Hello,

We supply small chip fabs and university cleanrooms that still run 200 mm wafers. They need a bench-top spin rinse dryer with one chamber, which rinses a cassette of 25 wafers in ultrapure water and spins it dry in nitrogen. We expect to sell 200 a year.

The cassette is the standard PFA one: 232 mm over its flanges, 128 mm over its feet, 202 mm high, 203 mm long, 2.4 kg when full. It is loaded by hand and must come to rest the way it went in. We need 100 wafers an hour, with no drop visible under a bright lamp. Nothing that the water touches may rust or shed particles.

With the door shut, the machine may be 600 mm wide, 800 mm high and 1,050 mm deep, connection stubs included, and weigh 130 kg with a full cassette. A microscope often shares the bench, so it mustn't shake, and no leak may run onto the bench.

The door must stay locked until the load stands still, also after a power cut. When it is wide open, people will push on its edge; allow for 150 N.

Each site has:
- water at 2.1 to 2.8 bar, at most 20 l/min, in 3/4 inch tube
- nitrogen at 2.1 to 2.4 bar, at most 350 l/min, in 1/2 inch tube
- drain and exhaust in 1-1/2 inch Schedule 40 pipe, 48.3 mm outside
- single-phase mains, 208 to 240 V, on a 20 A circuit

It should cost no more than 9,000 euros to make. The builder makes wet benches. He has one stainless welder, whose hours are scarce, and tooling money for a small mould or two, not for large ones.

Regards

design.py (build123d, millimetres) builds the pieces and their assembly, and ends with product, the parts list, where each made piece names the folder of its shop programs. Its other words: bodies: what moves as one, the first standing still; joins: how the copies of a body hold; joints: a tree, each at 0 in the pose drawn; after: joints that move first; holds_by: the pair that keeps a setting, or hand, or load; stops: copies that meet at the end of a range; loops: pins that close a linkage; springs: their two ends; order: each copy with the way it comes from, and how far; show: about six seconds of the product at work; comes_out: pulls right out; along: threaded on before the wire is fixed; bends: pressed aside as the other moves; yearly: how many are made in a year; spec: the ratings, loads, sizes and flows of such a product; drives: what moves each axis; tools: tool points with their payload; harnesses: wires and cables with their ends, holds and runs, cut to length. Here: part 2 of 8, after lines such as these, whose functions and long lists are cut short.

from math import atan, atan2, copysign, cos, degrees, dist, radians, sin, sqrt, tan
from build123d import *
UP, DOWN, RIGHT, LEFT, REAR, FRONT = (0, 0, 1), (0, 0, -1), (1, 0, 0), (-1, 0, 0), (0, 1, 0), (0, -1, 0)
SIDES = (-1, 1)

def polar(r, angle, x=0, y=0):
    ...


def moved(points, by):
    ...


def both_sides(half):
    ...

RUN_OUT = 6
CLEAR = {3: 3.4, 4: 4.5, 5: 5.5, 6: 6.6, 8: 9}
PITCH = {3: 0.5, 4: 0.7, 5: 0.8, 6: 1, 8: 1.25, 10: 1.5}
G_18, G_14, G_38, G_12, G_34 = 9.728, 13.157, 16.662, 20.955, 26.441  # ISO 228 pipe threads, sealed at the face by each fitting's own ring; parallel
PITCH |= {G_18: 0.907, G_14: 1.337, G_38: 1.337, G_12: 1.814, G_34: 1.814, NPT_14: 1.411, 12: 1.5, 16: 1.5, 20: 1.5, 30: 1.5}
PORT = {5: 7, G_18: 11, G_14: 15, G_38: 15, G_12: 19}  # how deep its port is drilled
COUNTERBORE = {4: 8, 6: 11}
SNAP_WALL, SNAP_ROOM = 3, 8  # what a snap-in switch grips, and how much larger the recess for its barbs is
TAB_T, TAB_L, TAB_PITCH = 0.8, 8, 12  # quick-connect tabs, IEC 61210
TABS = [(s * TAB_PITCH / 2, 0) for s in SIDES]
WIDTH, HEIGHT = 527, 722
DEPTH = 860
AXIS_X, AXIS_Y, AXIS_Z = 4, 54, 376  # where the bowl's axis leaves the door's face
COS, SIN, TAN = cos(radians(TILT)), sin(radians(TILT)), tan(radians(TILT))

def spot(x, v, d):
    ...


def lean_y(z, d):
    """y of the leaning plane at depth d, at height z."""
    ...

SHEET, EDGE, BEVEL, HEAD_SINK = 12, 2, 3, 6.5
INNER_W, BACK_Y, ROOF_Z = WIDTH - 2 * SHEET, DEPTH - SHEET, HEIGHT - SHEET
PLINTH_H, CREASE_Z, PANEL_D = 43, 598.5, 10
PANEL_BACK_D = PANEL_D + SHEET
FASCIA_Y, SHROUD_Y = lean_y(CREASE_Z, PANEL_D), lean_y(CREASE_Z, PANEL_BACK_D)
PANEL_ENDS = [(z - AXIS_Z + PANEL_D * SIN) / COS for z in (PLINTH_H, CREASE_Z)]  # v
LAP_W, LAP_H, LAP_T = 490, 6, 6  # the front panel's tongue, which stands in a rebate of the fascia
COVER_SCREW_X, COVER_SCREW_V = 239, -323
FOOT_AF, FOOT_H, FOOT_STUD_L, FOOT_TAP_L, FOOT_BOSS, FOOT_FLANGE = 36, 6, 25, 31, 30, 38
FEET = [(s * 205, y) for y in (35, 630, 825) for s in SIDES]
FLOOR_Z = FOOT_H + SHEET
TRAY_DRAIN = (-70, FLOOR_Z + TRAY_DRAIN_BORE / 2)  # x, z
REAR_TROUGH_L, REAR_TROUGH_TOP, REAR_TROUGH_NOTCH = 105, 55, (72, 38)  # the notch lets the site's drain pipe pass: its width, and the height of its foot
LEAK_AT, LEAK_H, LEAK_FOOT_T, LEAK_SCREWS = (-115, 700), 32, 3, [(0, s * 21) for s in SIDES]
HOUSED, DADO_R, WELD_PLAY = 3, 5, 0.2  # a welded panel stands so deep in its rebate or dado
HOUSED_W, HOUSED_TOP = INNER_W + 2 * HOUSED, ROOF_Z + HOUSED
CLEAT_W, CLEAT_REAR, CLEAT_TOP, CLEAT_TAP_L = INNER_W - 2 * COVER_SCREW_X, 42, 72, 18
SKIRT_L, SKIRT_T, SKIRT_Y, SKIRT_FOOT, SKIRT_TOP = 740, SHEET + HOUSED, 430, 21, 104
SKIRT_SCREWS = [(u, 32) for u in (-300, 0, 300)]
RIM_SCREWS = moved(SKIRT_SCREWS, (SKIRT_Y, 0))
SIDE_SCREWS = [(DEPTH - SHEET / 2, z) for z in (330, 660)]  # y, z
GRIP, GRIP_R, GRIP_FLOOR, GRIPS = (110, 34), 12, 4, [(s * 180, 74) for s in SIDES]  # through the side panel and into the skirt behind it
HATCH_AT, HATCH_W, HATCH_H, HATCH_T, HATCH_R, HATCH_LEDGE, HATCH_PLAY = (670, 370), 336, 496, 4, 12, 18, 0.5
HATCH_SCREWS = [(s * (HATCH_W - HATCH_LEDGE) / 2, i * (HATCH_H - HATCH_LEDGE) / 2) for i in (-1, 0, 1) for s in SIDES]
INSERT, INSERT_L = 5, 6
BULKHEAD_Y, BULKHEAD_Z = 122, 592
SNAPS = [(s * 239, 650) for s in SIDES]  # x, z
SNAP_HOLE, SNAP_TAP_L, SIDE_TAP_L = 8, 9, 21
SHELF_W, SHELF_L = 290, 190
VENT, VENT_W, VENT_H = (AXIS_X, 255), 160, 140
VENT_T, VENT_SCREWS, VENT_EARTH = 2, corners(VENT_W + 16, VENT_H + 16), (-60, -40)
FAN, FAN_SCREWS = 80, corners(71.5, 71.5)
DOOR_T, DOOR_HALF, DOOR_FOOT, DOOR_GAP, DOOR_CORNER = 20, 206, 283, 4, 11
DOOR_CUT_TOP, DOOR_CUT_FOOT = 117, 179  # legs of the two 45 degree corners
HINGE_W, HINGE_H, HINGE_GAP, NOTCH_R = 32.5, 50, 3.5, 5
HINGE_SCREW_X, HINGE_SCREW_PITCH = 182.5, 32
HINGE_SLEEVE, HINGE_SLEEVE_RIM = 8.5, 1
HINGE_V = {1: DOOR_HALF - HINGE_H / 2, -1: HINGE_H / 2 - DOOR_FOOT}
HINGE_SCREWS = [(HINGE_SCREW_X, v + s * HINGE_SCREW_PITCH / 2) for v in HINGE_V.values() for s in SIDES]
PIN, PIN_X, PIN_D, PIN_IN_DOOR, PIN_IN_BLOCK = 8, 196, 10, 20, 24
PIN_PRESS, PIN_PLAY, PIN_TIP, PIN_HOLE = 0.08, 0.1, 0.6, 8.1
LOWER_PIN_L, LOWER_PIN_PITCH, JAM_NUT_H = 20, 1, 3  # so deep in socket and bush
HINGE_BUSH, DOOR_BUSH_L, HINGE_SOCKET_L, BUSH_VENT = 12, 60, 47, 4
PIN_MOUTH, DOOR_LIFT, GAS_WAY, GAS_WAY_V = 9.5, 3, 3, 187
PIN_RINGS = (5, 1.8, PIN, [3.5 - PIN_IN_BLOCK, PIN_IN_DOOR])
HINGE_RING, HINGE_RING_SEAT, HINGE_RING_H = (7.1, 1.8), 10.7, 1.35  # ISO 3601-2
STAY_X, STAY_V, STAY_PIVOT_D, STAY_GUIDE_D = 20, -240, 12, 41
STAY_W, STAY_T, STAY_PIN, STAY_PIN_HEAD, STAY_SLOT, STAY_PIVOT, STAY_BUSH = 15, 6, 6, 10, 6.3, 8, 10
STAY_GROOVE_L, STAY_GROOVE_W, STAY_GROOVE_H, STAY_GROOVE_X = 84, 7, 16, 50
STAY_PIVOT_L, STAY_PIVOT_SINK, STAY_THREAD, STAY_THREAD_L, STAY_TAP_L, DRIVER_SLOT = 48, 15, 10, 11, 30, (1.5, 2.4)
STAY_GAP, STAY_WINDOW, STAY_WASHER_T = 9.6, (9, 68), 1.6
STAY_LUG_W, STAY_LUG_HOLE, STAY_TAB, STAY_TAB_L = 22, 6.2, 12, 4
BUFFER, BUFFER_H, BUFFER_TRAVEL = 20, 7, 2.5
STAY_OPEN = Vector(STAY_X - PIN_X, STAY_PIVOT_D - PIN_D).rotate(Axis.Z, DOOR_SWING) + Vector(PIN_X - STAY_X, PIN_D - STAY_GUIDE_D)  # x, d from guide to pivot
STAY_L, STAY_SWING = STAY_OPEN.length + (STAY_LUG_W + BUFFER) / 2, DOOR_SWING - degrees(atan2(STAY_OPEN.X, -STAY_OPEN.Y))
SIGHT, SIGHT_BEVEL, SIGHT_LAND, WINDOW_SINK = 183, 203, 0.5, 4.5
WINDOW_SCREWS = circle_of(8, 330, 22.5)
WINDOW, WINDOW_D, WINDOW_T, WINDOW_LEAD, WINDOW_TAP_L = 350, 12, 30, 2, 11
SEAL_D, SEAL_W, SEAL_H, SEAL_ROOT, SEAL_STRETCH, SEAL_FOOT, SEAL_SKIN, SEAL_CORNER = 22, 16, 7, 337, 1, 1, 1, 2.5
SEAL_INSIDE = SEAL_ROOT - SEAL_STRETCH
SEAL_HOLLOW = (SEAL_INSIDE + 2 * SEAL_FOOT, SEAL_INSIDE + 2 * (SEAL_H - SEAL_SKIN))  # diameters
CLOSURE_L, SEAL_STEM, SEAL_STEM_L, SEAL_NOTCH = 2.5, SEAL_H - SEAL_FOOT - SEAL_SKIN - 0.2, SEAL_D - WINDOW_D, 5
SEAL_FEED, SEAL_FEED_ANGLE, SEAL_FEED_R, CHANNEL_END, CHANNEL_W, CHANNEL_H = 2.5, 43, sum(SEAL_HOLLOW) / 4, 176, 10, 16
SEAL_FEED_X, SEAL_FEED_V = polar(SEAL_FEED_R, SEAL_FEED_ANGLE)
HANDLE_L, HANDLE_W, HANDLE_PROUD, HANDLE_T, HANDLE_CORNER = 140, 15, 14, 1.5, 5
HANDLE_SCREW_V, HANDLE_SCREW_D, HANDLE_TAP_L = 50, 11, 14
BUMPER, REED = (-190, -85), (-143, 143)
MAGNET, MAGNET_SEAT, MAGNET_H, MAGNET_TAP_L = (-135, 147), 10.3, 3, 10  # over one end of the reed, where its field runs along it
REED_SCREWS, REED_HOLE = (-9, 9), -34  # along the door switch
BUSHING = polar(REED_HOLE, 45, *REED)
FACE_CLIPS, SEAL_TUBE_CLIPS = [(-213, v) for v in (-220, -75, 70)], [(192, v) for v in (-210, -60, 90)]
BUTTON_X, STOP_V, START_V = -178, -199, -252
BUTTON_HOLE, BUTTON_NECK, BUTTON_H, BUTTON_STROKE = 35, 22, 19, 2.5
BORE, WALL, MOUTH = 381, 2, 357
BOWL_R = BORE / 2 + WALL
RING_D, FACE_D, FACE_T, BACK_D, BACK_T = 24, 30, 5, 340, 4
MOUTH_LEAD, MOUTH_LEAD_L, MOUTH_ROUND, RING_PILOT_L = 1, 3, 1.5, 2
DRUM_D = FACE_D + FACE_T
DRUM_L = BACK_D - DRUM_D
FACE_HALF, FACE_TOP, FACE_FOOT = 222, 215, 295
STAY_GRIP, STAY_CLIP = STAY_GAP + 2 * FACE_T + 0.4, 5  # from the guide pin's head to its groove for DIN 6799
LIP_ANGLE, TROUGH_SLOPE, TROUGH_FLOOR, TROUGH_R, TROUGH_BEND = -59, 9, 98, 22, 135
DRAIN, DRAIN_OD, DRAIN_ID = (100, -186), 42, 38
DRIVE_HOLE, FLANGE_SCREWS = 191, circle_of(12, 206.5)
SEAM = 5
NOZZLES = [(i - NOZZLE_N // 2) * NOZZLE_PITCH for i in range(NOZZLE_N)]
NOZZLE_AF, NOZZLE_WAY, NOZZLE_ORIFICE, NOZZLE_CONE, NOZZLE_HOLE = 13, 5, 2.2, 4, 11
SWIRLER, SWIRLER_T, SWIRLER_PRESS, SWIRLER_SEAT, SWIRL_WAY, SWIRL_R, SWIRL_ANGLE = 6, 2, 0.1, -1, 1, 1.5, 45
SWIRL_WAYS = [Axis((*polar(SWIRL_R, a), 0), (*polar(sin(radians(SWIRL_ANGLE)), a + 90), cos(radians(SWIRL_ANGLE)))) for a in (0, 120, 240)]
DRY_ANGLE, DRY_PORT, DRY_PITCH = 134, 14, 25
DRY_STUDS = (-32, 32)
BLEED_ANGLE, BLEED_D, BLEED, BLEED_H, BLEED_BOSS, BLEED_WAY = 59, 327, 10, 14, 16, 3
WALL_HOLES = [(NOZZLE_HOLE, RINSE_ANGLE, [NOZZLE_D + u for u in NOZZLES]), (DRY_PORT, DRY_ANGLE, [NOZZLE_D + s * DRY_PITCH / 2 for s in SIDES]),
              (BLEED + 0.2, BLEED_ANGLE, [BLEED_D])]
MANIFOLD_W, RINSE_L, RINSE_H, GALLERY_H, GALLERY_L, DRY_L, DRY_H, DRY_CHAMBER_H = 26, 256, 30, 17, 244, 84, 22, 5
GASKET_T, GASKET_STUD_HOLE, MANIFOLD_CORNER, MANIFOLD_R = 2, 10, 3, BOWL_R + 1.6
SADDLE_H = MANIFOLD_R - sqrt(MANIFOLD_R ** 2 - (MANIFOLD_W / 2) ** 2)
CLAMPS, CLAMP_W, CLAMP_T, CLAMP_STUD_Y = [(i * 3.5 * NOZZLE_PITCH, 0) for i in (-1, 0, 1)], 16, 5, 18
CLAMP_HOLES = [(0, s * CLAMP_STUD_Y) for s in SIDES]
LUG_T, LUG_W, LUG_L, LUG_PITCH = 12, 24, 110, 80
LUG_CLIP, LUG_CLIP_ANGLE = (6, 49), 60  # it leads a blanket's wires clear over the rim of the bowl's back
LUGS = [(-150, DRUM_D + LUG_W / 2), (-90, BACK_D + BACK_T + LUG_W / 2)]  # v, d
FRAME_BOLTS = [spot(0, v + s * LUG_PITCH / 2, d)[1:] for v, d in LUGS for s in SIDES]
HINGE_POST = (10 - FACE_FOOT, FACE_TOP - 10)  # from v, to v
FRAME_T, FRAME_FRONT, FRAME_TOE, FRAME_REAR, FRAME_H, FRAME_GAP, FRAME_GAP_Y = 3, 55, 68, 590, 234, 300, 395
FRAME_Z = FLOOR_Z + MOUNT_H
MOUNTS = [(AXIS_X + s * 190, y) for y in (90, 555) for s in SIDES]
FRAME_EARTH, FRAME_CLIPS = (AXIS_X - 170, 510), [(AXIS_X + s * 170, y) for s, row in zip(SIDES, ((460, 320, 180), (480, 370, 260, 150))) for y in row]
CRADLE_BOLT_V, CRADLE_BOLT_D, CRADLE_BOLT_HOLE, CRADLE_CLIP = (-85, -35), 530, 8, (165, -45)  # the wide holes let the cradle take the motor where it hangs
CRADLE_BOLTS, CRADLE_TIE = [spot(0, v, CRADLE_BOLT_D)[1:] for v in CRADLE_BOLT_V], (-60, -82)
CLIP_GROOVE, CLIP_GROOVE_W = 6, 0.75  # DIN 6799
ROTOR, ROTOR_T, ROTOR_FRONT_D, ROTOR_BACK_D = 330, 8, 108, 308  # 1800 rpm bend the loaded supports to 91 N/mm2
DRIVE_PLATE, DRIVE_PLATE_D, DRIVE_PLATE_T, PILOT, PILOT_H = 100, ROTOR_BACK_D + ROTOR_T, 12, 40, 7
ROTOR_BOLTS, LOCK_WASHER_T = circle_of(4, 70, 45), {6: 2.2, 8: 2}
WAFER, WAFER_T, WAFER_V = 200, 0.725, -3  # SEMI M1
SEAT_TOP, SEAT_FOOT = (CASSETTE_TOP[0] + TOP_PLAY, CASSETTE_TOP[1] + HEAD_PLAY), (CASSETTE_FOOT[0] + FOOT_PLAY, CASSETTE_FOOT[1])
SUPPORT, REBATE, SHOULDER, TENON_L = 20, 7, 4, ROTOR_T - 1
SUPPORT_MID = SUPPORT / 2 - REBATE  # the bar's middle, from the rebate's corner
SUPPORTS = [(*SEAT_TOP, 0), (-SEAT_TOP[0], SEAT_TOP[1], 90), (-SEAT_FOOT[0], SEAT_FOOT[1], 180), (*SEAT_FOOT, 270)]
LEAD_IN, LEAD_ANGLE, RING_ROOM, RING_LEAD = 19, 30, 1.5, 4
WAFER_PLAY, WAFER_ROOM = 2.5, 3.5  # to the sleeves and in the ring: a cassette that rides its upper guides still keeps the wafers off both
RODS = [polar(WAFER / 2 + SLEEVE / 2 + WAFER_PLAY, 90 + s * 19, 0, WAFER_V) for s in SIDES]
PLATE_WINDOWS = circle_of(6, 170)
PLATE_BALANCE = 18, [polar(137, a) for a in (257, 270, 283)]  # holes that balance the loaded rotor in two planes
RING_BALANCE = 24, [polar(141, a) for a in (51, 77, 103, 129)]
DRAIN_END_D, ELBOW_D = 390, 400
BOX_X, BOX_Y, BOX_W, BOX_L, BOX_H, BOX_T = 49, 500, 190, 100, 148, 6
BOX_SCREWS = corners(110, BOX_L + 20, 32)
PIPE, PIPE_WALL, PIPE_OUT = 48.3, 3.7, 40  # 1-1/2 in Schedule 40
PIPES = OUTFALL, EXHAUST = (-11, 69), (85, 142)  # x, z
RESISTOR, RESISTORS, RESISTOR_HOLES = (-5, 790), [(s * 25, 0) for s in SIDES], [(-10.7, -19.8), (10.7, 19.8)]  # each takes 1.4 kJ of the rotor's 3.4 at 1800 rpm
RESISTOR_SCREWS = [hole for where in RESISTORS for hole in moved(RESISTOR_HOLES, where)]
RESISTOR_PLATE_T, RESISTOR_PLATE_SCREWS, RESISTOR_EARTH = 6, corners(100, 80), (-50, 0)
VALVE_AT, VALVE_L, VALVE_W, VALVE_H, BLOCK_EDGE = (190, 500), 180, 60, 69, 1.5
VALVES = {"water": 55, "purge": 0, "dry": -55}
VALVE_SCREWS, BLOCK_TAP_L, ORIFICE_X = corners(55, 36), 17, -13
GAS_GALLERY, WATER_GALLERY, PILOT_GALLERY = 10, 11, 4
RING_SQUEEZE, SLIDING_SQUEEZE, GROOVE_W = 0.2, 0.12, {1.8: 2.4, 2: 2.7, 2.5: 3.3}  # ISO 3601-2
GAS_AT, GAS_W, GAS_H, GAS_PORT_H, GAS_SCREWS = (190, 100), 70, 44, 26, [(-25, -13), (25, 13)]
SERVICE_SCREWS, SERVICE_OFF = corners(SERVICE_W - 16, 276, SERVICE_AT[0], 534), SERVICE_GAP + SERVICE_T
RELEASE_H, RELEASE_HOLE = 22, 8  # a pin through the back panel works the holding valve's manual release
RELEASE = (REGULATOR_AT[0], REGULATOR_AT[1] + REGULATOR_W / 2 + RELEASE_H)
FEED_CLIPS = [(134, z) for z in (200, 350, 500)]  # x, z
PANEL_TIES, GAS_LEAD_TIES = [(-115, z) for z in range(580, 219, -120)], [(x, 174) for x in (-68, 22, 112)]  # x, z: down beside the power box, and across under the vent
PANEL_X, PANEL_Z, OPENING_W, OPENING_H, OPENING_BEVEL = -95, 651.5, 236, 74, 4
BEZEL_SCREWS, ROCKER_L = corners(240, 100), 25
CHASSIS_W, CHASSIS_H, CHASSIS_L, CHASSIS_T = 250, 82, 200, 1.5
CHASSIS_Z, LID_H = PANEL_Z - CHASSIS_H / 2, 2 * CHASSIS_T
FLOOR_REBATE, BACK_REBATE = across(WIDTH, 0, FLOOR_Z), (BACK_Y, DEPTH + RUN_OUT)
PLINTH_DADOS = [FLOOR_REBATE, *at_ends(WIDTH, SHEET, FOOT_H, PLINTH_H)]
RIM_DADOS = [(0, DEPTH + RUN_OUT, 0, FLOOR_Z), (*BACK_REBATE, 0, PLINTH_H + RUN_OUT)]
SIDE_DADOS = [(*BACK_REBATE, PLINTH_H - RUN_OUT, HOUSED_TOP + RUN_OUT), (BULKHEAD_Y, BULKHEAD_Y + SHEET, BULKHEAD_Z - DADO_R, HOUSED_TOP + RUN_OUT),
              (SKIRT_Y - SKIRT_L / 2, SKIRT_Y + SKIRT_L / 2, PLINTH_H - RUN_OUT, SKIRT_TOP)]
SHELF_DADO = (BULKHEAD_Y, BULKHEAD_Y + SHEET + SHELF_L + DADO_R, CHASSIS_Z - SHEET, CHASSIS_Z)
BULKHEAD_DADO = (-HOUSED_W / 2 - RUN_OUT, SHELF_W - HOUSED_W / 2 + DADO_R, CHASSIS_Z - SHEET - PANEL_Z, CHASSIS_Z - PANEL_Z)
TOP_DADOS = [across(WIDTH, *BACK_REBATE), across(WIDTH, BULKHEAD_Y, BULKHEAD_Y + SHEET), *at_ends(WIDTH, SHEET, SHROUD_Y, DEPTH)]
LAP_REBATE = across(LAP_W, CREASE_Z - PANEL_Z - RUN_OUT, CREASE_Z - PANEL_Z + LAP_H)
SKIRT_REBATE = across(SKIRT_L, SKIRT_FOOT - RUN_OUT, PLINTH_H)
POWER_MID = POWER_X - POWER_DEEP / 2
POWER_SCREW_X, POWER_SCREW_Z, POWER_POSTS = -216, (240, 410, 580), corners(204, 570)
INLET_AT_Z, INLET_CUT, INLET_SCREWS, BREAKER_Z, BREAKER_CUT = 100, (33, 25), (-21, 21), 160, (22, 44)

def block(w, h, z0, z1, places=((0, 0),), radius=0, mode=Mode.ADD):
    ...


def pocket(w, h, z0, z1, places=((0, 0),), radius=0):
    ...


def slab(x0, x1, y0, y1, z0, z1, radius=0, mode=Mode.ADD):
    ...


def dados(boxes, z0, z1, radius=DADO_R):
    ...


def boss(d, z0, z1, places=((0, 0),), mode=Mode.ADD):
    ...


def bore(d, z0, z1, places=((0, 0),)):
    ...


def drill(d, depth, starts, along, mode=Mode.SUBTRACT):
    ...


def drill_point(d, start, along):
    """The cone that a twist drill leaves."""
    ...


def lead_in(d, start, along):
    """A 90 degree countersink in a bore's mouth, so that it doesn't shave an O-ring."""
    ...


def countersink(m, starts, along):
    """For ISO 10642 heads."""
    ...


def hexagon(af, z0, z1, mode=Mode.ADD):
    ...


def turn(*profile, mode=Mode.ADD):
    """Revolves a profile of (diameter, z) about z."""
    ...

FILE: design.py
def groove(inner, outer, z0, z1):
    turn((inner, z0), (outer, z0), (outer, z1), (inner, z1), mode=Mode.SUBTRACT)


def thread_relief(m, shoulder, width):
    groove(m - 1.6 * PITCH[m], m, shoulder, shoulder + width)


def ring_grooves(rings, squeeze=RING_SQUEEZE):
    _, cord, sealed, heights = rings
    for z in heights:
        groove(sealed - 2 * cord * (1 - squeeze), sealed + cord, z - GROOVE_W[cord] / 2, z + GROOVE_W[cord] / 2)


def port(thread, start, along, passage=0, length=0):
    """A tapped port, and the passage that is drilled on from it."""
    drill(thread, PORT[thread], [start], along)
    if passage:
        drill(passage, length, [start], along)


def fold(plane, line, t, length, radius=None):
    """Sheet of thickness t along a middle line, bent at an inside radius of t or the one given, and as long to both sides of the plane."""
    with BuildSketch(plane) as s:
        with BuildLine():
            FilletPolyline(*line, radius=(radius or t) + t / 2)
        trace(line_width=t)
    extrude(s.sketch, length / 2, both=True)


def tabs(z, width=6.3, places=TABS):
    """Quick-connect tabs, standing away from z = 0."""
    block(TAB_T, width, *sorted((z, z + copysign(TAB_L, z))), places)


def top_face(part):
    return part.faces().filter_by(Axis.Z).sort_by(Axis.Z)[-1]


def tube(outer, inner, z0, z1):
    with BuildPart() as p:
        boss(outer, z0, z1)
        bore(inner, z0, z1)
    return p.part


def door_outline(grow=0):
    half, foot, shift = DOOR_HALF + grow, DOOR_FOOT + grow, grow * (2 - sqrt(2))
    top_cut, foot_cut = DOOR_CUT_TOP + shift, DOOR_CUT_FOOT + shift
    with BuildSketch() as s:
        Polygon((half, half), (top_cut - half, half), (-half, half - top_cut), (-half, foot_cut - foot), (foot_cut - half, -foot), (half, -foot), align=None)
        fillet(s.vertices(), DOOR_CORNER + grow)
    return s.sketch


# ---- Base
def make_base_floor():
    with BuildPart() as p:
        slab(-HOUSED_W / 2, HOUSED_W / 2, SHEET - HOUSED, BACK_Y + HOUSED, 0, SHEET)
        bore(CLEAR[8], 0, SHEET, MOUNTS)
        countersink(8, [(x, y, 0) for x, y in MOUNTS], UP)
        bore(FOOT_BOSS + WELD_PLAY, 0, SHEET, FEET)
        bore(FOOT_FLANGE + WELD_PLAY, 0, HOUSED, FEET)
        bore(5, 0, SHEET, moved(BOX_SCREWS, (BOX_X, BOX_Y)))
        bore(4, 0, SHEET, moved(RESISTOR_PLATE_SCREWS, RESISTOR) + moved(LEAK_SCREWS, LEAK_AT))
    return p.part


def make_foot_boss():
    """Its thread is blind, so that the tray stays tight."""
    top = PLINTH_H - FOOT_H
    with BuildPart() as p:
        turn((0, 0), (FOOT_FLANGE, 0), (FOOT_FLANGE, HOUSED), (FOOT_BOSS, HOUSED), (FOOT_BOSS, top - 1), (FOOT_BOSS - 2, top), (0, top))
        bore(10, 0, FOOT_TAP_L)
    return p.part


def make_plinth():
    with BuildPart() as p:
        slab(-WIDTH / 2, WIDTH / 2, FOOT_H, PLINTH_H, -SHEET, 0)
        chamfer(top_face(p).edges().sort_by(Axis.Y)[1:], EDGE)
        dados(PLINTH_DADOS, -SHEET, HOUSED - SHEET)
    return p.part


def base_rim(side):
    with BuildPart() as p:
        slab(SHEET - HOUSED, DEPTH, FOOT_H, PLINTH_H, 0, side * SHEET)
        dados(RIM_DADOS, 0, side * HOUSED)
        bore(CLEAR[5], 0, side * SHEET, RIM_SCREWS)
    return p.part


def make_left_base_rim():
    return base_rim(-1)


def make_right_base_rim():
    return base_rim(1)


def make_back_panel():
    with BuildPart() as p:
        slab(-HOUSED_W / 2, HOUSED_W / 2, FOOT_H, HOUSED_TOP, -SHEET, 0)
        dados([FLOOR_REBATE], -HOUSED, 0)
        pocket(VENT_W, VENT_H, -SHEET, 0, [VENT], 12)
        pocket(*INLET_CUT, -SHEET, 0, [(POWER_MID, INLET_AT_Z)], 3)
        pocket(*BREAKER_CUT, -SHEET, 0, [(POWER_MID, BREAKER_Z)], 3)
        pocket(*(size + SNAP_ROOM for size in BREAKER_CUT), SNAP_WALL - SHEET, 0, [(POWER_MID, BREAKER_Z)], 5)
        bore(PIPE + 0.7, -SHEET, 0, PIPES)
        bore(38, -SHEET, 0, [(VALVE_AT[0], VALVE_AT[1] + VALVES["water"])])
        bore(30, -SHEET, 0, [GAS_AT])
        bore(CLEAR[6], -SHEET, 0, moved([(z, x) for x, z in VALVE_SCREWS], VALVE_AT) + moved(GAS_SCREWS, GAS_AT))
        bore(CLEAR[4], -SHEET, 0, [(POWER_SCREW_X, z) for z in POWER_SCREW_Z])
        bore(26, -SHEET, 0, [TRAY_DRAIN])  # joins the tray to the rear trough
        bore(RELEASE_HOLE, -SHEET, 0, [RELEASE])
        bore(4, -SHEET, 0, moved(VENT_SCREWS, VENT) + SERVICE_SCREWS + FEED_CLIPS + PANEL_TIES + GAS_LEAD_TIES)
        bore(3, -SHEET, 0, [(POWER_MID + x, INLET_AT_Z) for x in INLET_SCREWS])
        for s in SIDES:
            drill(5, SIDE_TAP_L, [(s * HOUSED_W / 2, z, -SHEET / 2) for _, z in SIDE_SCREWS], (-s, 0, 0))
    return p.part


def make_rear_trough():
    """Catches what drips from the joints with the site's water tube and drain pipe. y = 0 on the back panel's outer face, which closes it in front."""
    half, wall, (notch_w, notch_foot) = INNER_W / 2, REAR_TROUGH_L - SHEET, REAR_TROUGH_NOTCH
    with BuildPart() as p:
        slab(-half, half, 0, REAR_TROUGH_L, FOOT_H, REAR_TROUGH_TOP)
        slab(SHEET - half, half - SHEET, -RUN_OUT, wall, FLOOR_Z, REAR_TROUGH_TOP, DADO_R, Mode.SUBTRACT)
        slab(OUTFALL[0] - notch_w / 2, OUTFALL[0] + notch_w / 2, wall - RUN_OUT, REAR_TROUGH_L + RUN_OUT, notch_foot, REAR_TROUGH_TOP, mode=Mode.SUBTRACT)
        drill(G_34, SHEET, [(TRAY_DRAIN[0], REAR_TROUGH_L, TRAY_DRAIN[1])], FRONT)
    return p.part


def make_cover_cleat():  # it stands in the tray's corner
    knee = (lean_y(PLINTH_H - 4, PANEL_BACK_D), PLINTH_H - 4)
    with BuildPart() as p:
        with BuildSketch() as s:
            Polygon((SHEET, FLOOR_Z), (CLEAT_REAR, FLOOR_Z), (CLEAT_REAR, CLEAT_TOP), (lean_y(CLEAT_TOP, PANEL_BACK_D), CLEAT_TOP), knee, (SHEET, PLINTH_H - 10), align=None)
            fillet(s.vertices().sort_by_distance(knee)[0], 6)
        extrude(amount=CLEAT_W / 2, both=True)
        drill(6, CLEAT_TAP_L, [(*spot(0, COVER_SCREW_V, PANEL_BACK_D)[1:], 0)], (COS, -SIN, 0))
    return p.part


def make_vent_cover():
    with BuildPart() as p:
        with BuildSketch():
            RectangleRounded(VENT_W + 32, VENT_H + 32, 8)
            for y in range(-32, 33, 8):
                with Locations((0, y)):
                    SlotOverall(2 * round(sqrt(39 ** 2 - y ** 2)), 5, mode=Mode.SUBTRACT)
        extrude(amount=-VENT_T)
        bore(CLEAR[4], -VENT_T, 0, VENT_SCREWS + FAN_SCREWS)
        bore(4, -VENT_T, 0, [VENT_EARTH])
    return p.part


def make_resistor_plate():
    with BuildPart() as p:
        block(116, 96, 0, RESISTOR_PLATE_T, radius=5)
        bore(CLEAR[4], 0, RESISTOR_PLATE_T, RESISTOR_PLATE_SCREWS)
        bore(3, 0, RESISTOR_PLATE_T, RESISTOR_SCREWS)
        bore(4, 0, RESISTOR_PLATE_T, [RESISTOR_EARTH])
    return p.part


# ---- Shroud and front cover
def side_panel(side, boxes):
    faces = sorted((0, side * SHEET))
    with BuildPart() as p:
        with BuildSketch():
            Polygon((lean_y(PLINTH_H, PANEL_BACK_D), PLINTH_H), (DEPTH, PLINTH_H), (DEPTH, HOUSED_TOP), (SHROUD_Y, HOUSED_TOP), (SHROUD_Y, CREASE_Z), align=None)
        extrude(amount=side * SHEET)
        dados(boxes, 0, side * HOUSED)
        bore(CLEAR[5], 0, side * SHEET, SIDE_SCREWS)
        pocket(*GRIP, *faces, moved(GRIPS, (SKIRT_Y, 0)), GRIP_R)
        pocket(HATCH_W + 2 * HATCH_PLAY, HATCH_H + 2 * HATCH_PLAY, *sorted((side * SHEET, side * (SHEET - HATCH_T))), [HATCH_AT], HATCH_R + HATCH_PLAY)
        pocket(HATCH_W - 2 * HATCH_LEDGE, HATCH_H - 2 * HATCH_LEDGE, *faces, [HATCH_AT], HATCH_R)
        bore(INSERT, *faces, moved(HATCH_SCREWS, HATCH_AT))
    return p.part


def make_left_side_panel():
    return side_panel(-1, [*SIDE_DADOS, SHELF_DADO])


def make_right_side_panel():
    return side_panel(1, SIDE_DADOS)


def make_service_hatch():
    with BuildPart() as p:
        block(HATCH_W, HATCH_H, -HATCH_T, 0, radius=HATCH_R)
        bore(CLEAR[4], -HATCH_T, 0, HATCH_SCREWS)
        countersink(4, [(x, y, 0) for x, y in HATCH_SCREWS], DOWN)
    return p.part


def make_top_panel():
    with BuildPart() as p:
        slab(-WIDTH / 2, WIDTH / 2, SHROUD_Y, DEPTH, 0, SHEET)
        chamfer(top_face(p).edges().sort_by(Axis.Y)[1:], EDGE)
        dados(TOP_DADOS, 0, HOUSED)
    return p.part


def make_shroud_skirt():
    with BuildPart() as p:
        slab(-SKIRT_L / 2, SKIRT_L / 2, SKIRT_FOOT, SKIRT_TOP, 0, SKIRT_T)
        fillet(p.edges().filter_by(Axis.Z).group_by(Axis.Y)[-1], DADO_R)
        dados([SKIRT_REBATE], SHEET, SKIRT_T)
        chamfer(p.edges().filter_by(Axis.X).group_by(Axis.Y)[0].sort_by(Axis.Z)[-1], EDGE)  # leads the shroud into the tray
        bore(5, 0, SHEET, SKIRT_SCREWS)
        pocket(*GRIP, GRIP_FLOOR, SKIRT_T, GRIPS, GRIP_R)
    return p.part


def make_bulkhead():
    with BuildPart() as p:
        slab(-HOUSED_W / 2, HOUSED_W / 2, BULKHEAD_Z - PANEL_Z, HOUSED_TOP - PANEL_Z, -SHEET, 0)
        pocket(CHASSIS_W + 10, CHASSIS_H + LID_H + 4, -SHEET, 0, [(PANEL_X, LID_H / 2)], 3.5)
        dados([BULKHEAD_DADO], -SHEET, HOUSED - SHEET)
        bore(3, -SHEET, 0, [(PANEL_X + x, z) for x, z in BEZEL_SCREWS])
        bore(SNAP_HOLE, -SHEET, 0, [(x, z - PANEL_Z) for x, z in SNAPS])
    return p.part


def make_controller_shelf():
    with BuildPart() as p:
        block(SHELF_W, SHELF_L + HOUSED, -SHEET, 0)
    return p.part


def make_front_panel():
    foot, head = PANEL_ENDS
    tip, upright = head + LAP_H / COS, Plane((-AXIS_X, head, 0), RIGHT, (0, -SIN, COS))
    with BuildPart() as p:
        with BuildSketch(Plane.YZ.offset(-AXIS_X)):
            Polygon((foot, 0), (foot + SHEET * TAN, -SHEET), (tip + SHEET * TAN, -SHEET), (tip, 0), align=None)
        extrude(amount=WIDTH / 2, both=True)
        chamfer(top_face(p).edges().filter_by(Axis.Y), EDGE)
        extrude(door_outline(DOOR_GAP), -SHEET, mode=Mode.SUBTRACT)
        bore(BUTTON_HOLE, -SHEET, 0, [(BUTTON_X, STOP_V), (BUTTON_X, START_V)])
        chamfer([e for w in top_face(p).inner_wires() for e in w.edges()], BEVEL)
        with Locations(*[(s * COVER_SCREW_X - AXIS_X, COVER_SCREW_V) for s in SIDES]):
            CounterBoreHole(CLEAR[6] / 2, COUNTERBORE[6] / 2, HEAD_SINK)
        with BuildSketch(upright):  # shoulder of the tongue
            Rectangle(WIDTH, 2 * LAP_H, align=(Align.CENTER, Align.MIN))
        extrude(amount=LAP_T - SHEET, mode=Mode.SUBTRACT)
        with BuildSketch(upright):  # the tongue stops short of the side panels
            with Locations(*[(s * WIDTH / 2, 2 * LAP_H) for s in SIDES]):
                RectangleRounded(WIDTH - LAP_W, 4 * LAP_H, DADO_R)
        extrude(amount=-2 * SHEET, mode=Mode.SUBTRACT)
    return p.part


def make_fascia():
    with BuildPart() as p:
        block(WIDTH, HEIGHT - CREASE_Z, -SHEET, 0, [(0, (HEIGHT + CREASE_Z) / 2 - PANEL_Z)])
        chamfer(top_face(p).edges().sort_by(Axis.Y)[-1], BEVEL)
        chamfer(top_face(p).edges().filter_by(Axis.Y), EDGE)
        pocket(OPENING_W, OPENING_H, -SHEET, 0, [(PANEL_X, 0)], 6.5)
        chamfer(top_face(p).inner_wires()[0].edges(), OPENING_BEVEL)
        dados([LAP_REBATE], -SHEET, LAP_T - SHEET)
        bore(4, -SHEET, SNAP_TAP_L - SHEET, [(x, z - PANEL_Z) for x, z in SNAPS])
    return p.part


# ---- Door
def make_door():
    notch_w, notch_h = HINGE_W + HINGE_GAP, HINGE_H + HINGE_GAP
    with BuildPart() as p:
        extrude(door_outline(), -DOOR_T)
        chamfer(top_face(p).edges(), BEVEL)
        pocket(2 * notch_w, 2 * notch_h, -DOOR_T, 0, [(DOOR_HALF, DOOR_HALF), (DOOR_HALF, -DOOR_FOOT)], NOTCH_R)
        with BuildSketch():
            with Locations((DOOR_HALF, DOOR_HALF), (DOOR_HALF, -DOOR_FOOT)):
                RectangleRounded(2 * notch_w + 2, 2 * notch_h + 2, NOTCH_R + 1)
        extrude(amount=-1, taper=45, mode=Mode.SUBTRACT)
        chamfer(p.edges().filter_by(Axis.Y).group_by(Axis.Z)[0].sort_by(Axis.X)[-1], BEVEL)
        turn((0, 0), (SIGHT_BEVEL, 0), (SIGHT, SIGHT_LAND - WINDOW_D), (SIGHT, -WINDOW_D), (0, -WINDOW_D), mode=Mode.SUBTRACT)
        bore(WINDOW + 1, -DOOR_T, -WINDOW_D)
        with Locations(*WINDOW_SCREWS):
            CounterBoreHole(CLEAR[4] / 2, COUNTERBORE[4] / 2, WINDOW_SINK)
        pocket(12, HANDLE_L + 2 * NOTCH_R, -DOOR_T, 0, [(HANDLE_T - DOOR_HALF - 6, 0)], NOTCH_R)
        drill(4, HANDLE_TAP_L, [(HANDLE_T - DOOR_HALF, s * HANDLE_SCREW_V, -HANDLE_SCREW_D) for s in SIDES], RIGHT)
        drill(PIN_HOLE, PIN_IN_DOOR + DOOR_LIFT, [(PIN_X, DOOR_HALF - notch_h, -PIN_D)], FRONT)
        lead_in(PIN_MOUTH, (PIN_X, DOOR_HALF - notch_h, -PIN_D), FRONT)
        drill_point(PIN_HOLE, (PIN_X, DOOR_HALF - notch_h - PIN_IN_DOOR - DOOR_LIFT, -PIN_D), FRONT)
        drill(GAS_WAY, DOOR_HALF - notch_h - SEAL_FEED_V, [(PIN_X, DOOR_HALF - notch_h, -PIN_D)], FRONT)
        bore(5, -DOOR_T, 2 - PIN_D, [(PIN_X, SEAL_FEED_V)])
        drill(HINGE_BUSH, DOOR_BUSH_L, [(PIN_X, notch_h - DOOR_FOOT, -PIN_D)], REAR)
        drill_point(HINGE_BUSH, (PIN_X, notch_h - DOOR_FOOT + DOOR_BUSH_L, -PIN_D), REAR)
        drill(STAY_THREAD, STAY_TAP_L, [(STAY_X, -DOOR_FOOT, -STAY_PIVOT_D)], REAR)
        drill(STAY_PIVOT, STAY_PIVOT_SINK + STAY_PIVOT_L, [(STAY_X, -DOOR_FOOT, -STAY_PIVOT_D)], REAR)
        bore(MAGNET_SEAT, -DOOR_T, MAGNET_H - DOOR_T, [MAGNET])
        drill(3, MAGNET_TAP_L, [(*MAGNET, MAGNET_H - DOOR_T)], UP)
        with BuildSketch(Plane.XY.offset(-DOOR_T)):  # channel for the seal's tube
            with Locations(((SEAL_FEED_X + CHANNEL_END) / 2, SEAL_FEED_V)):
                SlotCenterToCenter(CHANNEL_END - SEAL_FEED_X, CHANNEL_W)
        extrude(amount=CHANNEL_H, mode=Mode.SUBTRACT)
        with BuildSketch(Plane.XY.offset(-DOOR_T)):  # groove for the stay
            with Locations((STAY_GROOVE_X, STAY_V)):
                SlotOverall(STAY_GROOVE_L, STAY_GROOVE_W)
        extrude(amount=STAY_GROOVE_H, mode=Mode.SUBTRACT)
    return p.part


def hinge_block(way):
    """way: 1 for the upper block, -1 for the lower; the origin lies on the pin's line, in the front face."""
    middle = DOOR_HALF - HINGE_W / 2 - PIN_X
    with BuildPart() as p:
        with BuildSketch() as s:
            with Locations((middle, 0)):
                Rectangle(HINGE_W, HINGE_H)
            fillet(s.vertices().sort_by(Axis((0, 0, 0), (1, way, 0)))[-1], DOOR_CORNER)
        extrude(amount=-FACE_D)
        chamfer(top_face(p).edges().sort_by(Axis((0, 0, 0), (1, way, 0)))[2:], BEVEL)
        fillet(p.edges().filter_by(Axis.Z).sort_by(Axis((0, 0, 0), (1, way, 0)))[0], 2)
        with Locations(*[(HINGE_SCREW_X - PIN_X, s * HINGE_SCREW_PITCH / 2) for s in SIDES]):
            CounterBoreHole(HINGE_SLEEVE / 2, COUNTERBORE[6] / 2, HEAD_SINK + HINGE_SLEEVE_RIM)
    return p.part


def make_upper_hinge_block():
    inlet = [(0, GAS_WAY_V - HINGE_V[1])]
    with BuildPart() as p:
        add(hinge_block(1))
        drill(PIN, PIN_IN_BLOCK, [(0, -HINGE_H / 2, -PIN_D)], REAR)
        lead_in(PIN_MOUTH, (0, -HINGE_H / 2, -PIN_D), REAR)
        drill_point(PIN, (0, PIN_IN_BLOCK - HINGE_H / 2, -PIN_D), REAR)
        drill(GAS_WAY, HINGE_H / 2 + inlet[0][1], [(0, -HINGE_H / 2, -PIN_D)], REAR)
        bore(GAS_WAY + 1, -FACE_D, 2 - PIN_D, inlet)
        bore(HINGE_RING_SEAT, -FACE_D, HINGE_RING_H - FACE_D, inlet)
    return p.part


def make_lower_hinge_block():
    with BuildPart() as p:
        add(hinge_block(-1))
        drill(HINGE_BUSH, HINGE_SOCKET_L, [(0, HINGE_H / 2, -PIN_D)], FRONT)
        drill_point(HINGE_BUSH, (0, HINGE_H / 2 - HINGE_SOCKET_L, -PIN_D), FRONT)
        drill(PIN, HINGE_H, [(0, HINGE_H / 2, -PIN_D)], FRONT)  # for the screwdriver
    return p.part


def hinge_bush(length, pin_depth):
    """z = 0 at its mouth. It is pressed in as far as the floor of its hole."""
    with BuildPart() as p:
        boss(HINGE_BUSH + PIN_PRESS, -length, 0)
        chamfer(p.edges().sort_by(Axis.Z)[0], PIN_TIP / 2)
        bore(BUSH_VENT, -length, 0)
        bore(PIN, -pin_depth, 0)
    return p.part

def make_door_bush():
    return hinge_bush(DOOR_BUSH_L, LOWER_PIN_L)


def make_hinge_socket():
    return hinge_bush(HINGE_SOCKET_L, HINGE_SOCKET_L)


def make_upper_hinge_pin():
    """Both bores are blind: if the block's grip relaxes, it stays captive and both O-rings stay covered."""
    with BuildPart() as p:
        boss(PIN + PIN_PRESS, -PIN_IN_BLOCK, 0)
        boss(PIN - PIN_PLAY, 0, HINGE_GAP + PIN_IN_DOOR)
        ends = p.edges().filter_by(GeomType.CIRCLE).sort_by(Axis.Z)
        chamfer([ends[0], ends[-1]], PIN_TIP)
        ring_grooves(PIN_RINGS)
        bore(GAS_WAY, -PIN_IN_BLOCK, 0)
        drill_point(GAS_WAY, (0, 0, 0), UP)
        bore(SEAL_FEED, 0, HINGE_GAP + PIN_IN_DOOR)
    return p.part


def make_lower_hinge_pin():  # M8 x 1 below: the door stands on its tip, which sets its height
    slot_w, slot_h = DRIVER_SLOT
    with BuildPart() as p:
        boss(PIN, -LOWER_PIN_L, HINGE_GAP)
        boss(PIN - PIN_PLAY, HINGE_GAP, HINGE_GAP + LOWER_PIN_L)
        ends = p.edges().filter_by(GeomType.CIRCLE).sort_by(Axis.Z)
        chamfer([ends[0], ends[-1]], PIN_TIP)
        pocket(slot_w, 2 * PIN, -LOWER_PIN_L, slot_h - LOWER_PIN_L)
    return p.part


def make_door_stay():
    """The origin lies in its eye."""
    near, far = STAY_GUIDE_D - STAY_PIVOT_D - STAY_PIN, STAY_OPEN.length + BUFFER_TRAVEL - (STAY_SLOT - STAY_PIN + PIN_PLAY) / 2
    with BuildPart() as p:
        with BuildSketch():
            with Locations((STAY_L / 2, 0)):
                SlotCenterToCenter(STAY_L, STAY_W)
            with Locations(((near + far) / 2, 0)):
                SlotCenterToCenter(far - near, STAY_SLOT, mode=Mode.SUBTRACT)
            Circle(STAY_BUSH / 2, mode=Mode.SUBTRACT)
        extrude(amount=STAY_T / 2, both=True)
        bore(STAY_PIN, -STAY_T, STAY_T, [(STAY_L, 0)])
    return p.part


def make_stay_pivot():
    journal, (slot_w, slot_h) = STAY_PIVOT - PIN_PLAY, DRIVER_SLOT
    with BuildPart() as p:
        turn((0, 0), (STAY_THREAD - 2, 0), (STAY_THREAD, 1), (STAY_THREAD, STAY_THREAD_L - 1), (journal, STAY_THREAD_L), (journal, STAY_PIVOT_L - PIN_TIP),
             (journal - 2 * PIN_TIP, STAY_PIVOT_L), (0, STAY_PIVOT_L))
        pocket(slot_w, 2 * STAY_THREAD, 0, slot_h)
    return p.part


def make_stay_pin():
    """z = 0 under its head."""
    d, tip = STAY_PIN - PIN_PLAY, -STAY_GRIP - 3
    with BuildPart() as p:
        turn((0, 2), (STAY_PIN_HEAD - 1, 2), (STAY_PIN_HEAD, 1.5), (STAY_PIN_HEAD, 0), (d, 0), (d, tip + PIN_TIP), (d - 2 * PIN_TIP, tip), (0, tip))
        groove(STAY_CLIP, STAY_PIN, -STAY_GRIP, -STAY_GRIP - CLIP_GROOVE_W)
    return p.part


def make_stay_lug():
    """Its tab stands in a notch of the faceplate; a buffer strikes its round nose."""
    reach = STAY_GUIDE_D - DRUM_D
    with BuildPart() as p:
        with BuildSketch():
            SlotCenterPoint((-reach, 0), (0, 0), STAY_LUG_W)
            split(bisect_by=Plane.YZ.offset(-reach))
            with Locations((-reach, 0)):
                Rectangle(2 * STAY_TAB_L, STAY_TAB)
            Circle(STAY_LUG_HOLE / 2, mode=Mode.SUBTRACT)
        extrude(amount=FACE_T / 2, both=True)
    return p.part


def make_door_handle():
    t = HANDLE_T
    with BuildPart() as p:
        fold(Plane.XZ, [(t / 2, 1 - DOOR_T), (t / 2, HANDLE_PROUD - t / 2), (HANDLE_W, HANDLE_PROUD - t / 2)], t, HANDLE_L)
        fillet(p.edges().filter_by(Axis.Z).group_by(Axis.X)[-1], HANDLE_CORNER)
        drill(CLEAR[4], t, [(0, s * HANDLE_SCREW_V, -HANDLE_SCREW_D) for s in SIDES], RIGHT)
    return p.part


def make_window():
    groove = WINDOW_D - SEAL_D
    with BuildPart() as p:
        turn((0, 0), (WINDOW, 0), (WINDOW, groove), (SEAL_ROOT, groove), (SEAL_ROOT, groove - SEAL_W), (WINDOW, groove - SEAL_W),
             (WINDOW, WINDOW_LEAD - WINDOW_T), (WINDOW - 2 * WINDOW_LEAD, -WINDOW_T), (0, -WINDOW_T))
        bore(4, -WINDOW_TAP_L, 0, WINDOW_SCREWS)
        with BuildSketch():  # notch for the seal's stem
            SlotCenterPoint(polar(WINDOW / 2, SEAL_FEED_ANGLE), (SEAL_FEED_X, SEAL_FEED_V), SEAL_NOTCH)
        extrude(amount=groove, mode=Mode.SUBTRACT)
    return p.part


def make_door_seal():
    """FKM of 60 Shore A, moulded open toward the front; the closure, bonded in, makes it a closed tube. Drawn vented: stretched into its groove it clears the
    bowl ring by 3 mm, and by 2.5 as the door swings; play takes 0.8 of that, and a door 40 K warm 1.4. 1.4 bar press its thin crown on the ring and swell it
    further behind the ring, which holds the door shut."""
    with BuildPart() as p:
        boss(SEAL_INSIDE + 2 * SEAL_H, -SEAL_W, 0)
        fillet(p.edges().filter_by(GeomType.CIRCLE).sort_by(Axis.Z)[0], SEAL_CORNER)
        bore(SEAL_INSIDE, -SEAL_W, 0)
        groove(*SEAL_HOLLOW, SEAL_SKIN - SEAL_W, 0)
        fillet(p.edges(Select.LAST).filter_by(GeomType.CIRCLE).group_by(Axis.Z)[0], SEAL_CORNER - SEAL_SKIN)
    return p.part


def make_seal_closure():
    stem = [(SEAL_FEED_X, SEAL_FEED_V)]
    with BuildPart() as p:
        boss(SEAL_HOLLOW[1], -CLOSURE_L, 0)
        bore(SEAL_HOLLOW[0], -CLOSURE_L, 0)
        boss(SEAL_STEM, 0, SEAL_STEM_L, stem)
        bore(SEAL_FEED, -CLOSURE_L, SEAL_STEM_L, stem)
    return p.part


# ---- Bowl and frame
def make_faceplate():
    with BuildPart() as p:
        block(2 * FACE_HALF, FACE_TOP + FACE_FOOT, -FACE_T, 0, [(0, (FACE_TOP - FACE_FOOT) / 2)], 6)
        bore(BORE, -FACE_T, 0)
        bore(BUTTON_NECK + 0.3, -FACE_T, 0, [(BUTTON_X, STOP_V), (BUTTON_X, START_V)])  # IEC 60947-5-1
        bore(6, -FACE_T, 0, HINGE_SCREWS)
        bore(4, -FACE_T, 0, [BUMPER, *FACE_CLIPS, *SEAL_TUBE_CLIPS])
        bore(3, -FACE_T, 0, [polar(u, 45, *REED) for u in REED_SCREWS])
        bore(9, -FACE_T, 0, [BUSHING])
        bore(5, -FACE_T, 0, [(PIN_X, GAS_WAY_V)])
        slab(*STAY_WINDOW, STAY_V - STAY_GAP / 2, STAY_V + STAY_GAP / 2, -FACE_T, 0, 2, Mode.SUBTRACT)
        pocket(STAY_TAB + WELD_PLAY, STAY_GAP + 2 * FACE_T + WELD_PLAY, -FACE_T, 0, [(STAY_X, STAY_V)])
    return p.part


def make_bowl_ring():
    """Its pilot centres it in the faceplate. The door seal meets only a lead-in, a land and a round."""
    rim, pilot, seat = 2 * BOWL_R - 1, BORE - WELD_PLAY, RING_D - FACE_D
    with BuildPart() as p:
        turn((MOUTH + 2 * MOUTH_LEAD, 0), (rim, 0), (rim, seat), (pilot, seat), (pilot, seat - RING_PILOT_L), (MOUTH, seat - RING_PILOT_L), (MOUTH, -MOUTH_LEAD_L))
        fillet(p.edges().filter_by(GeomType.CIRCLE).group_by(Axis.Z)[0].sort_by(SortBy.RADIUS)[0], MOUTH_ROUND)
    return p.part


def make_bowl_wall():
    with BuildPart() as p:
        with BuildSketch():
            Circle(BOWL_R)
            Circle(BORE / 2, mode=Mode.SUBTRACT)
            Polygon((0, 0), polar(BORE, -90), polar(BORE, LIP_ANGLE), align=None, mode=Mode.SUBTRACT)
        extrude(amount=-DRUM_L)
        for d, angle, depths in WALL_HOLES:
            drill(d, BORE, [(0, 0, DRUM_D - depth) for depth in depths], (*polar(1, angle), 0))
    return p.part


def make_drain_trough():
    start = polar(WALL / 2, 90 - TROUGH_SLOPE, 0, -BOWL_R)
    with BuildPart() as p:
        with BuildSketch():
            with BuildLine():
                floor = PolarLine(start, TROUGH_FLOOR, -TROUGH_SLOPE)
                bend = JernArc(floor @ 1, floor % 1, TROUGH_R + WALL / 2, TROUGH_BEND)
                PolarLine(bend @ 1, (bend @ 1).length - BOWL_R, TROUGH_BEND - TROUGH_SLOPE)
            trace(line_width=WALL)
        extrude(amount=DRUM_L, dir=DOWN)
    return p.part


def make_bowl_back():
    ear, keel = LUGS[1][0], DRAIN[1] - 29
    with BuildPart() as p:
        with BuildSketch():
            Circle(BOWL_R + 3.5)
            Polygon(*both_sides([(135, keel), (FACE_HALF, ear - 60), (FACE_HALF, ear + 60)]), align=None)
        extrude(amount=-BACK_T)
        bore(DRIVE_HOLE, -BACK_T, 0)
        bore(DRAIN_ID, -BACK_T, 0, [DRAIN])
        bore(CLEAR[4], -BACK_T, 0, FLANGE_SCREWS)
        countersink(4, [(x, y, 0) for x, y in FLANGE_SCREWS], DOWN)
    return p.part


def make_seam_ring():
    """Filler rod, fused into the corner of wall and back, so that no water stands there."""
    with BuildPart() as p:
        with BuildSketch(Plane.XZ):
            with Locations(((BORE - SEAM) / 2, 0)):
                Circle(SEAM / 2)
        revolve(axis=Axis.Z, revolution_arc=270 - LIP_ANGLE)
    return p.part


def make_drain_tube():
    return tube(DRAIN_OD, DRAIN_ID, BACK_D + BACK_T - DRAIN_END_D, 0)


def make_bleed_port():
    with BuildPart() as p:
        boss(BLEED, -WALL - 2, 0)
        boss(BLEED_BOSS, 0, BLEED_H)
        port(G_18, (0, 0, BLEED_H), DOWN, BLEED_WAY, BLEED_H + WALL + 2)
    return p.part


def make_bowl_lug():
    with BuildPart() as p:
        block(LUG_W, LUG_L, -LUG_T / 2, LUG_T / 2)
        bore(8, -LUG_T, LUG_T, [(0, s * LUG_PITCH / 2) for s in SIDES])
        bore(4, -LUG_T, LUG_T, [LUG_CLIP])
    return p.part


def make_hinge_post():
    """Stiffens the faceplate behind both hinges, and is the fourth lug."""
    with BuildPart() as p:
        slab(-LUG_W / 2, LUG_W / 2, *HINGE_POST, -LUG_T / 2, LUG_T / 2)
        bore(8, -LUG_T, LUG_T, [(0, LUGS[0][0] + s * LUG_PITCH / 2) for s in SIDES])
    return p.part


def make_bottom_frame():
    t, half, middle = FRAME_T, FACE_HALF + FRAME_T / 2, (FRAME_FRONT + FRAME_REAR) / 2
    with BuildPart() as p:
        fold(Plane.XZ.offset(-middle), [(-half, FRAME_H), (-half, t / 2), (half, t / 2), (half, FRAME_H)], t, FRAME_REAR - FRAME_FRONT)
        with BuildSketch(Plane.YZ) as s:
            Polygon((FRAME_TOE, 0), (FRAME_REAR, 0), (FRAME_REAR, FRAME_H), (lean_y(FRAME_Z + FRAME_H, FACE_D + 3), FRAME_H), (FRAME_FRONT, 145), (FRAME_FRONT, 110),
                    (FRAME_TOE, 35), align=None)
            fillet(s.vertices().group_by(Axis.Y)[-1], 8)
            with Locations((225, 125)):  # hand and sling holes
                SlotOverall(200, 90, mode=Mode.SUBTRACT)
            with Locations((480, 125)):
                SlotOverall(110, 90, mode=Mode.SUBTRACT)
        extrude(amount=WIDTH / 2, both=True, mode=Mode.INTERSECT)
        pocket(FRAME_GAP, 2 * (FRAME_REAR - FRAME_GAP_Y), 0, t, [(0, FRAME_REAR)], 30)
        pocket(220, 160, 0, t, [(0, 235)], 60)
        bore(CLEAR[8], 0, t, [(x - AXIS_X, y) for x, y in MOUNTS])
        for d, bolts in ((CLEAR[8], FRAME_BOLTS), (CRADLE_BOLT_HOLE, CRADLE_BOLTS)):
            drill(d, WIDTH, [(-WIDTH / 2, y, z - FRAME_Z) for y, z in bolts], RIGHT)
        bore(4, 0, t, moved([FRAME_EARTH, *FRAME_CLIPS], (-AXIS_X, 0)))
    return p.part


def saddle(length):
    """Hollows a manifold to the bowl's curve, so that it squeezes its gasket evenly."""
    with Locations((0, 0, -MANIFOLD_R)):
        Cylinder(MANIFOLD_R, length, rotation=(0, 90, 0), mode=Mode.SUBTRACT)


def make_rinse_manifold():
    with BuildPart() as p:
        block(RINSE_L, MANIFOLD_W, -SADDLE_H, RINSE_H)
        saddle(RINSE_L)
        chamfer(top_face(p).edges().filter_by(Axis.X), 3)
        port(G_38, (-RINSE_L / 2, 0, GALLERY_H), RIGHT, WATER_GALLERY, GALLERY_L)
        bore(G_18, -SADDLE_H, GALLERY_H, [(u, 0) for u in NOZZLES])
    return p.part


def make_manifold_clamp():
    """The rinse manifold can slide under it as it warms."""
    with BuildPart() as p:
        with BuildSketch():
            SlotCenterToCenter(2 * CLAMP_STUD_Y, CLAMP_W, rotation=90)
        extrude(amount=CLAMP_T)
        bore(CLEAR[5], 0, CLAMP_T, CLAMP_HOLES)
    return p.part


def make_rinse_gasket():
    with BuildPart() as p:
        block(RINSE_L, MANIFOLD_W, -GASKET_T, 0, radius=MANIFOLD_CORNER)
        bore(NOZZLE_HOLE, -GASKET_T, 0, [(u, 0) for u in NOZZLES])
    return p.part


def make_spray_nozzle():
    """The swirling water leaves as a cone of about 80 degrees; nine nozzles pass 15 l/min at 2.4 bar."""
    with BuildPart() as p:
        hexagon(NOZZLE_AF, 0, 5)
        turn((0, 7), (8, 7), (10, 5), (10, 0), (G_18, 0), (G_18, -12), (G_18 - 2, -13), (0, -13))
        turn((0, 7), (NOZZLE_CONE, 7), (NOZZLE_ORIFICE, 6), (NOZZLE_ORIFICE, 2.8), (NOZZLE_WAY, 2), (NOZZLE_WAY, SWIRLER_SEAT), (SWIRLER, SWIRLER_SEAT), (SWIRLER, -13),
             (0, -13), mode=Mode.SUBTRACT)
    return p.part


def make_nozzle_swirler():
    """Three slanted holes set the water turning; its pressure keeps the swirler on its shoulder."""
    with BuildPart() as p:
        boss(SWIRLER + SWIRLER_PRESS, -SWIRLER_T / 2, SWIRLER_T / 2)
        chamfer(top_face(p).edges(), 0.3)
        for way in SWIRL_WAYS:
            drill(SWIRL_WAY, 2 * SWIRLER_T, [way.position - way.direction * SWIRLER_T], way.direction)
    return p.part


def gas_chamber(z0, z1):
    with BuildSketch(Plane.XY.offset(z0)) as s:
        SlotCenterToCenter(DRY_PITCH, DRY_PORT + 1)
    extrude(s.sketch, z1 - z0, mode=Mode.SUBTRACT)


def make_drying_manifold():
    with BuildPart() as p:
        block(DRY_L, MANIFOLD_W, -SADDLE_H, DRY_H, radius=MANIFOLD_CORNER)
        saddle(DRY_L)
        gas_chamber(-SADDLE_H, DRY_CHAMBER_H)
        port(G_14, (0, 0, DRY_H), DOWN, GAS_GALLERY, DRY_H)
        bore(CLEAR[5], -SADDLE_H, DRY_H, [(u, 0) for u in DRY_STUDS])
    return p.part


def make_drying_gasket():
    with BuildPart() as p:
        block(DRY_L, MANIFOLD_W, -GASKET_T, 0, radius=MANIFOLD_CORNER)
        gas_chamber(-GASKET_T, 0)
        bore(GASKET_STUD_HOLE, -GASKET_T, 0, [(u, 0) for u in DRY_STUDS])
    return p.part


# ---- Rotor
def mortises():
    size = SUPPORT - SHOULDER + WELD_PLAY
    pocket(size, size, -ROTOR_T, 0, [polar(sqrt(2) * (SUPPORT_MID - SHOULDER / 2), angle + 45, x, v) for x, v, angle in SUPPORTS])


def cassette_opening(grow=0):
    (top_x, top_v), (foot_x, foot_v) = SEAT_TOP, SEAT_FOOT
    with BuildSketch() as s:
        Polygon(*both_sides([(foot_x, foot_v), (foot_x, -95), (top_x, -45), (top_x, top_v)]), align=None)
        offset(amount=RING_ROOM + grow, kind=Kind.INTERSECTION)
        fillet(s.vertices().group_by(Axis.Y)[2], 4 + grow)
        fillet(s.vertices().group_by(Axis.Y)[0] + s.vertices().group_by(Axis.Y)[-1], 4 + grow)
    return s.sketch


def make_rotor_plate():
    with BuildPart() as p:
        boss(ROTOR, -ROTOR_T, 0)
        bore(PILOT, -ROTOR_T, 0)
        bore(CLEAR[8], -ROTOR_T, 0, ROTOR_BOLTS)
        bore(CLEAR[6], -ROTOR_T, 0, RODS)
        mortises()
        bore(36, -ROTOR_T, 0, PLATE_WINDOWS)
        bore(PLATE_BALANCE[0], -ROTOR_T, 0, PLATE_BALANCE[1])
    return p.part


def make_rotor_ring():
    with BuildPart() as p:
        boss(ROTOR, -ROTOR_T, 0)
        extrude(cassette_opening(), -ROTOR_T, mode=Mode.SUBTRACT)
        extrude(cassette_opening(RING_LEAD), -ROTOR_T, taper=LEAD_ANGLE, mode=Mode.SUBTRACT)
        bore(WAFER + 2 * WAFER_ROOM, -ROTOR_T, 0, [(0, WAFER_V)])
        bore(CLEAR[6], -ROTOR_T, 0, RODS)
        mortises()
        bore(RING_BALANCE[0], -ROTOR_T, 0, RING_BALANCE[1])
    return p.part
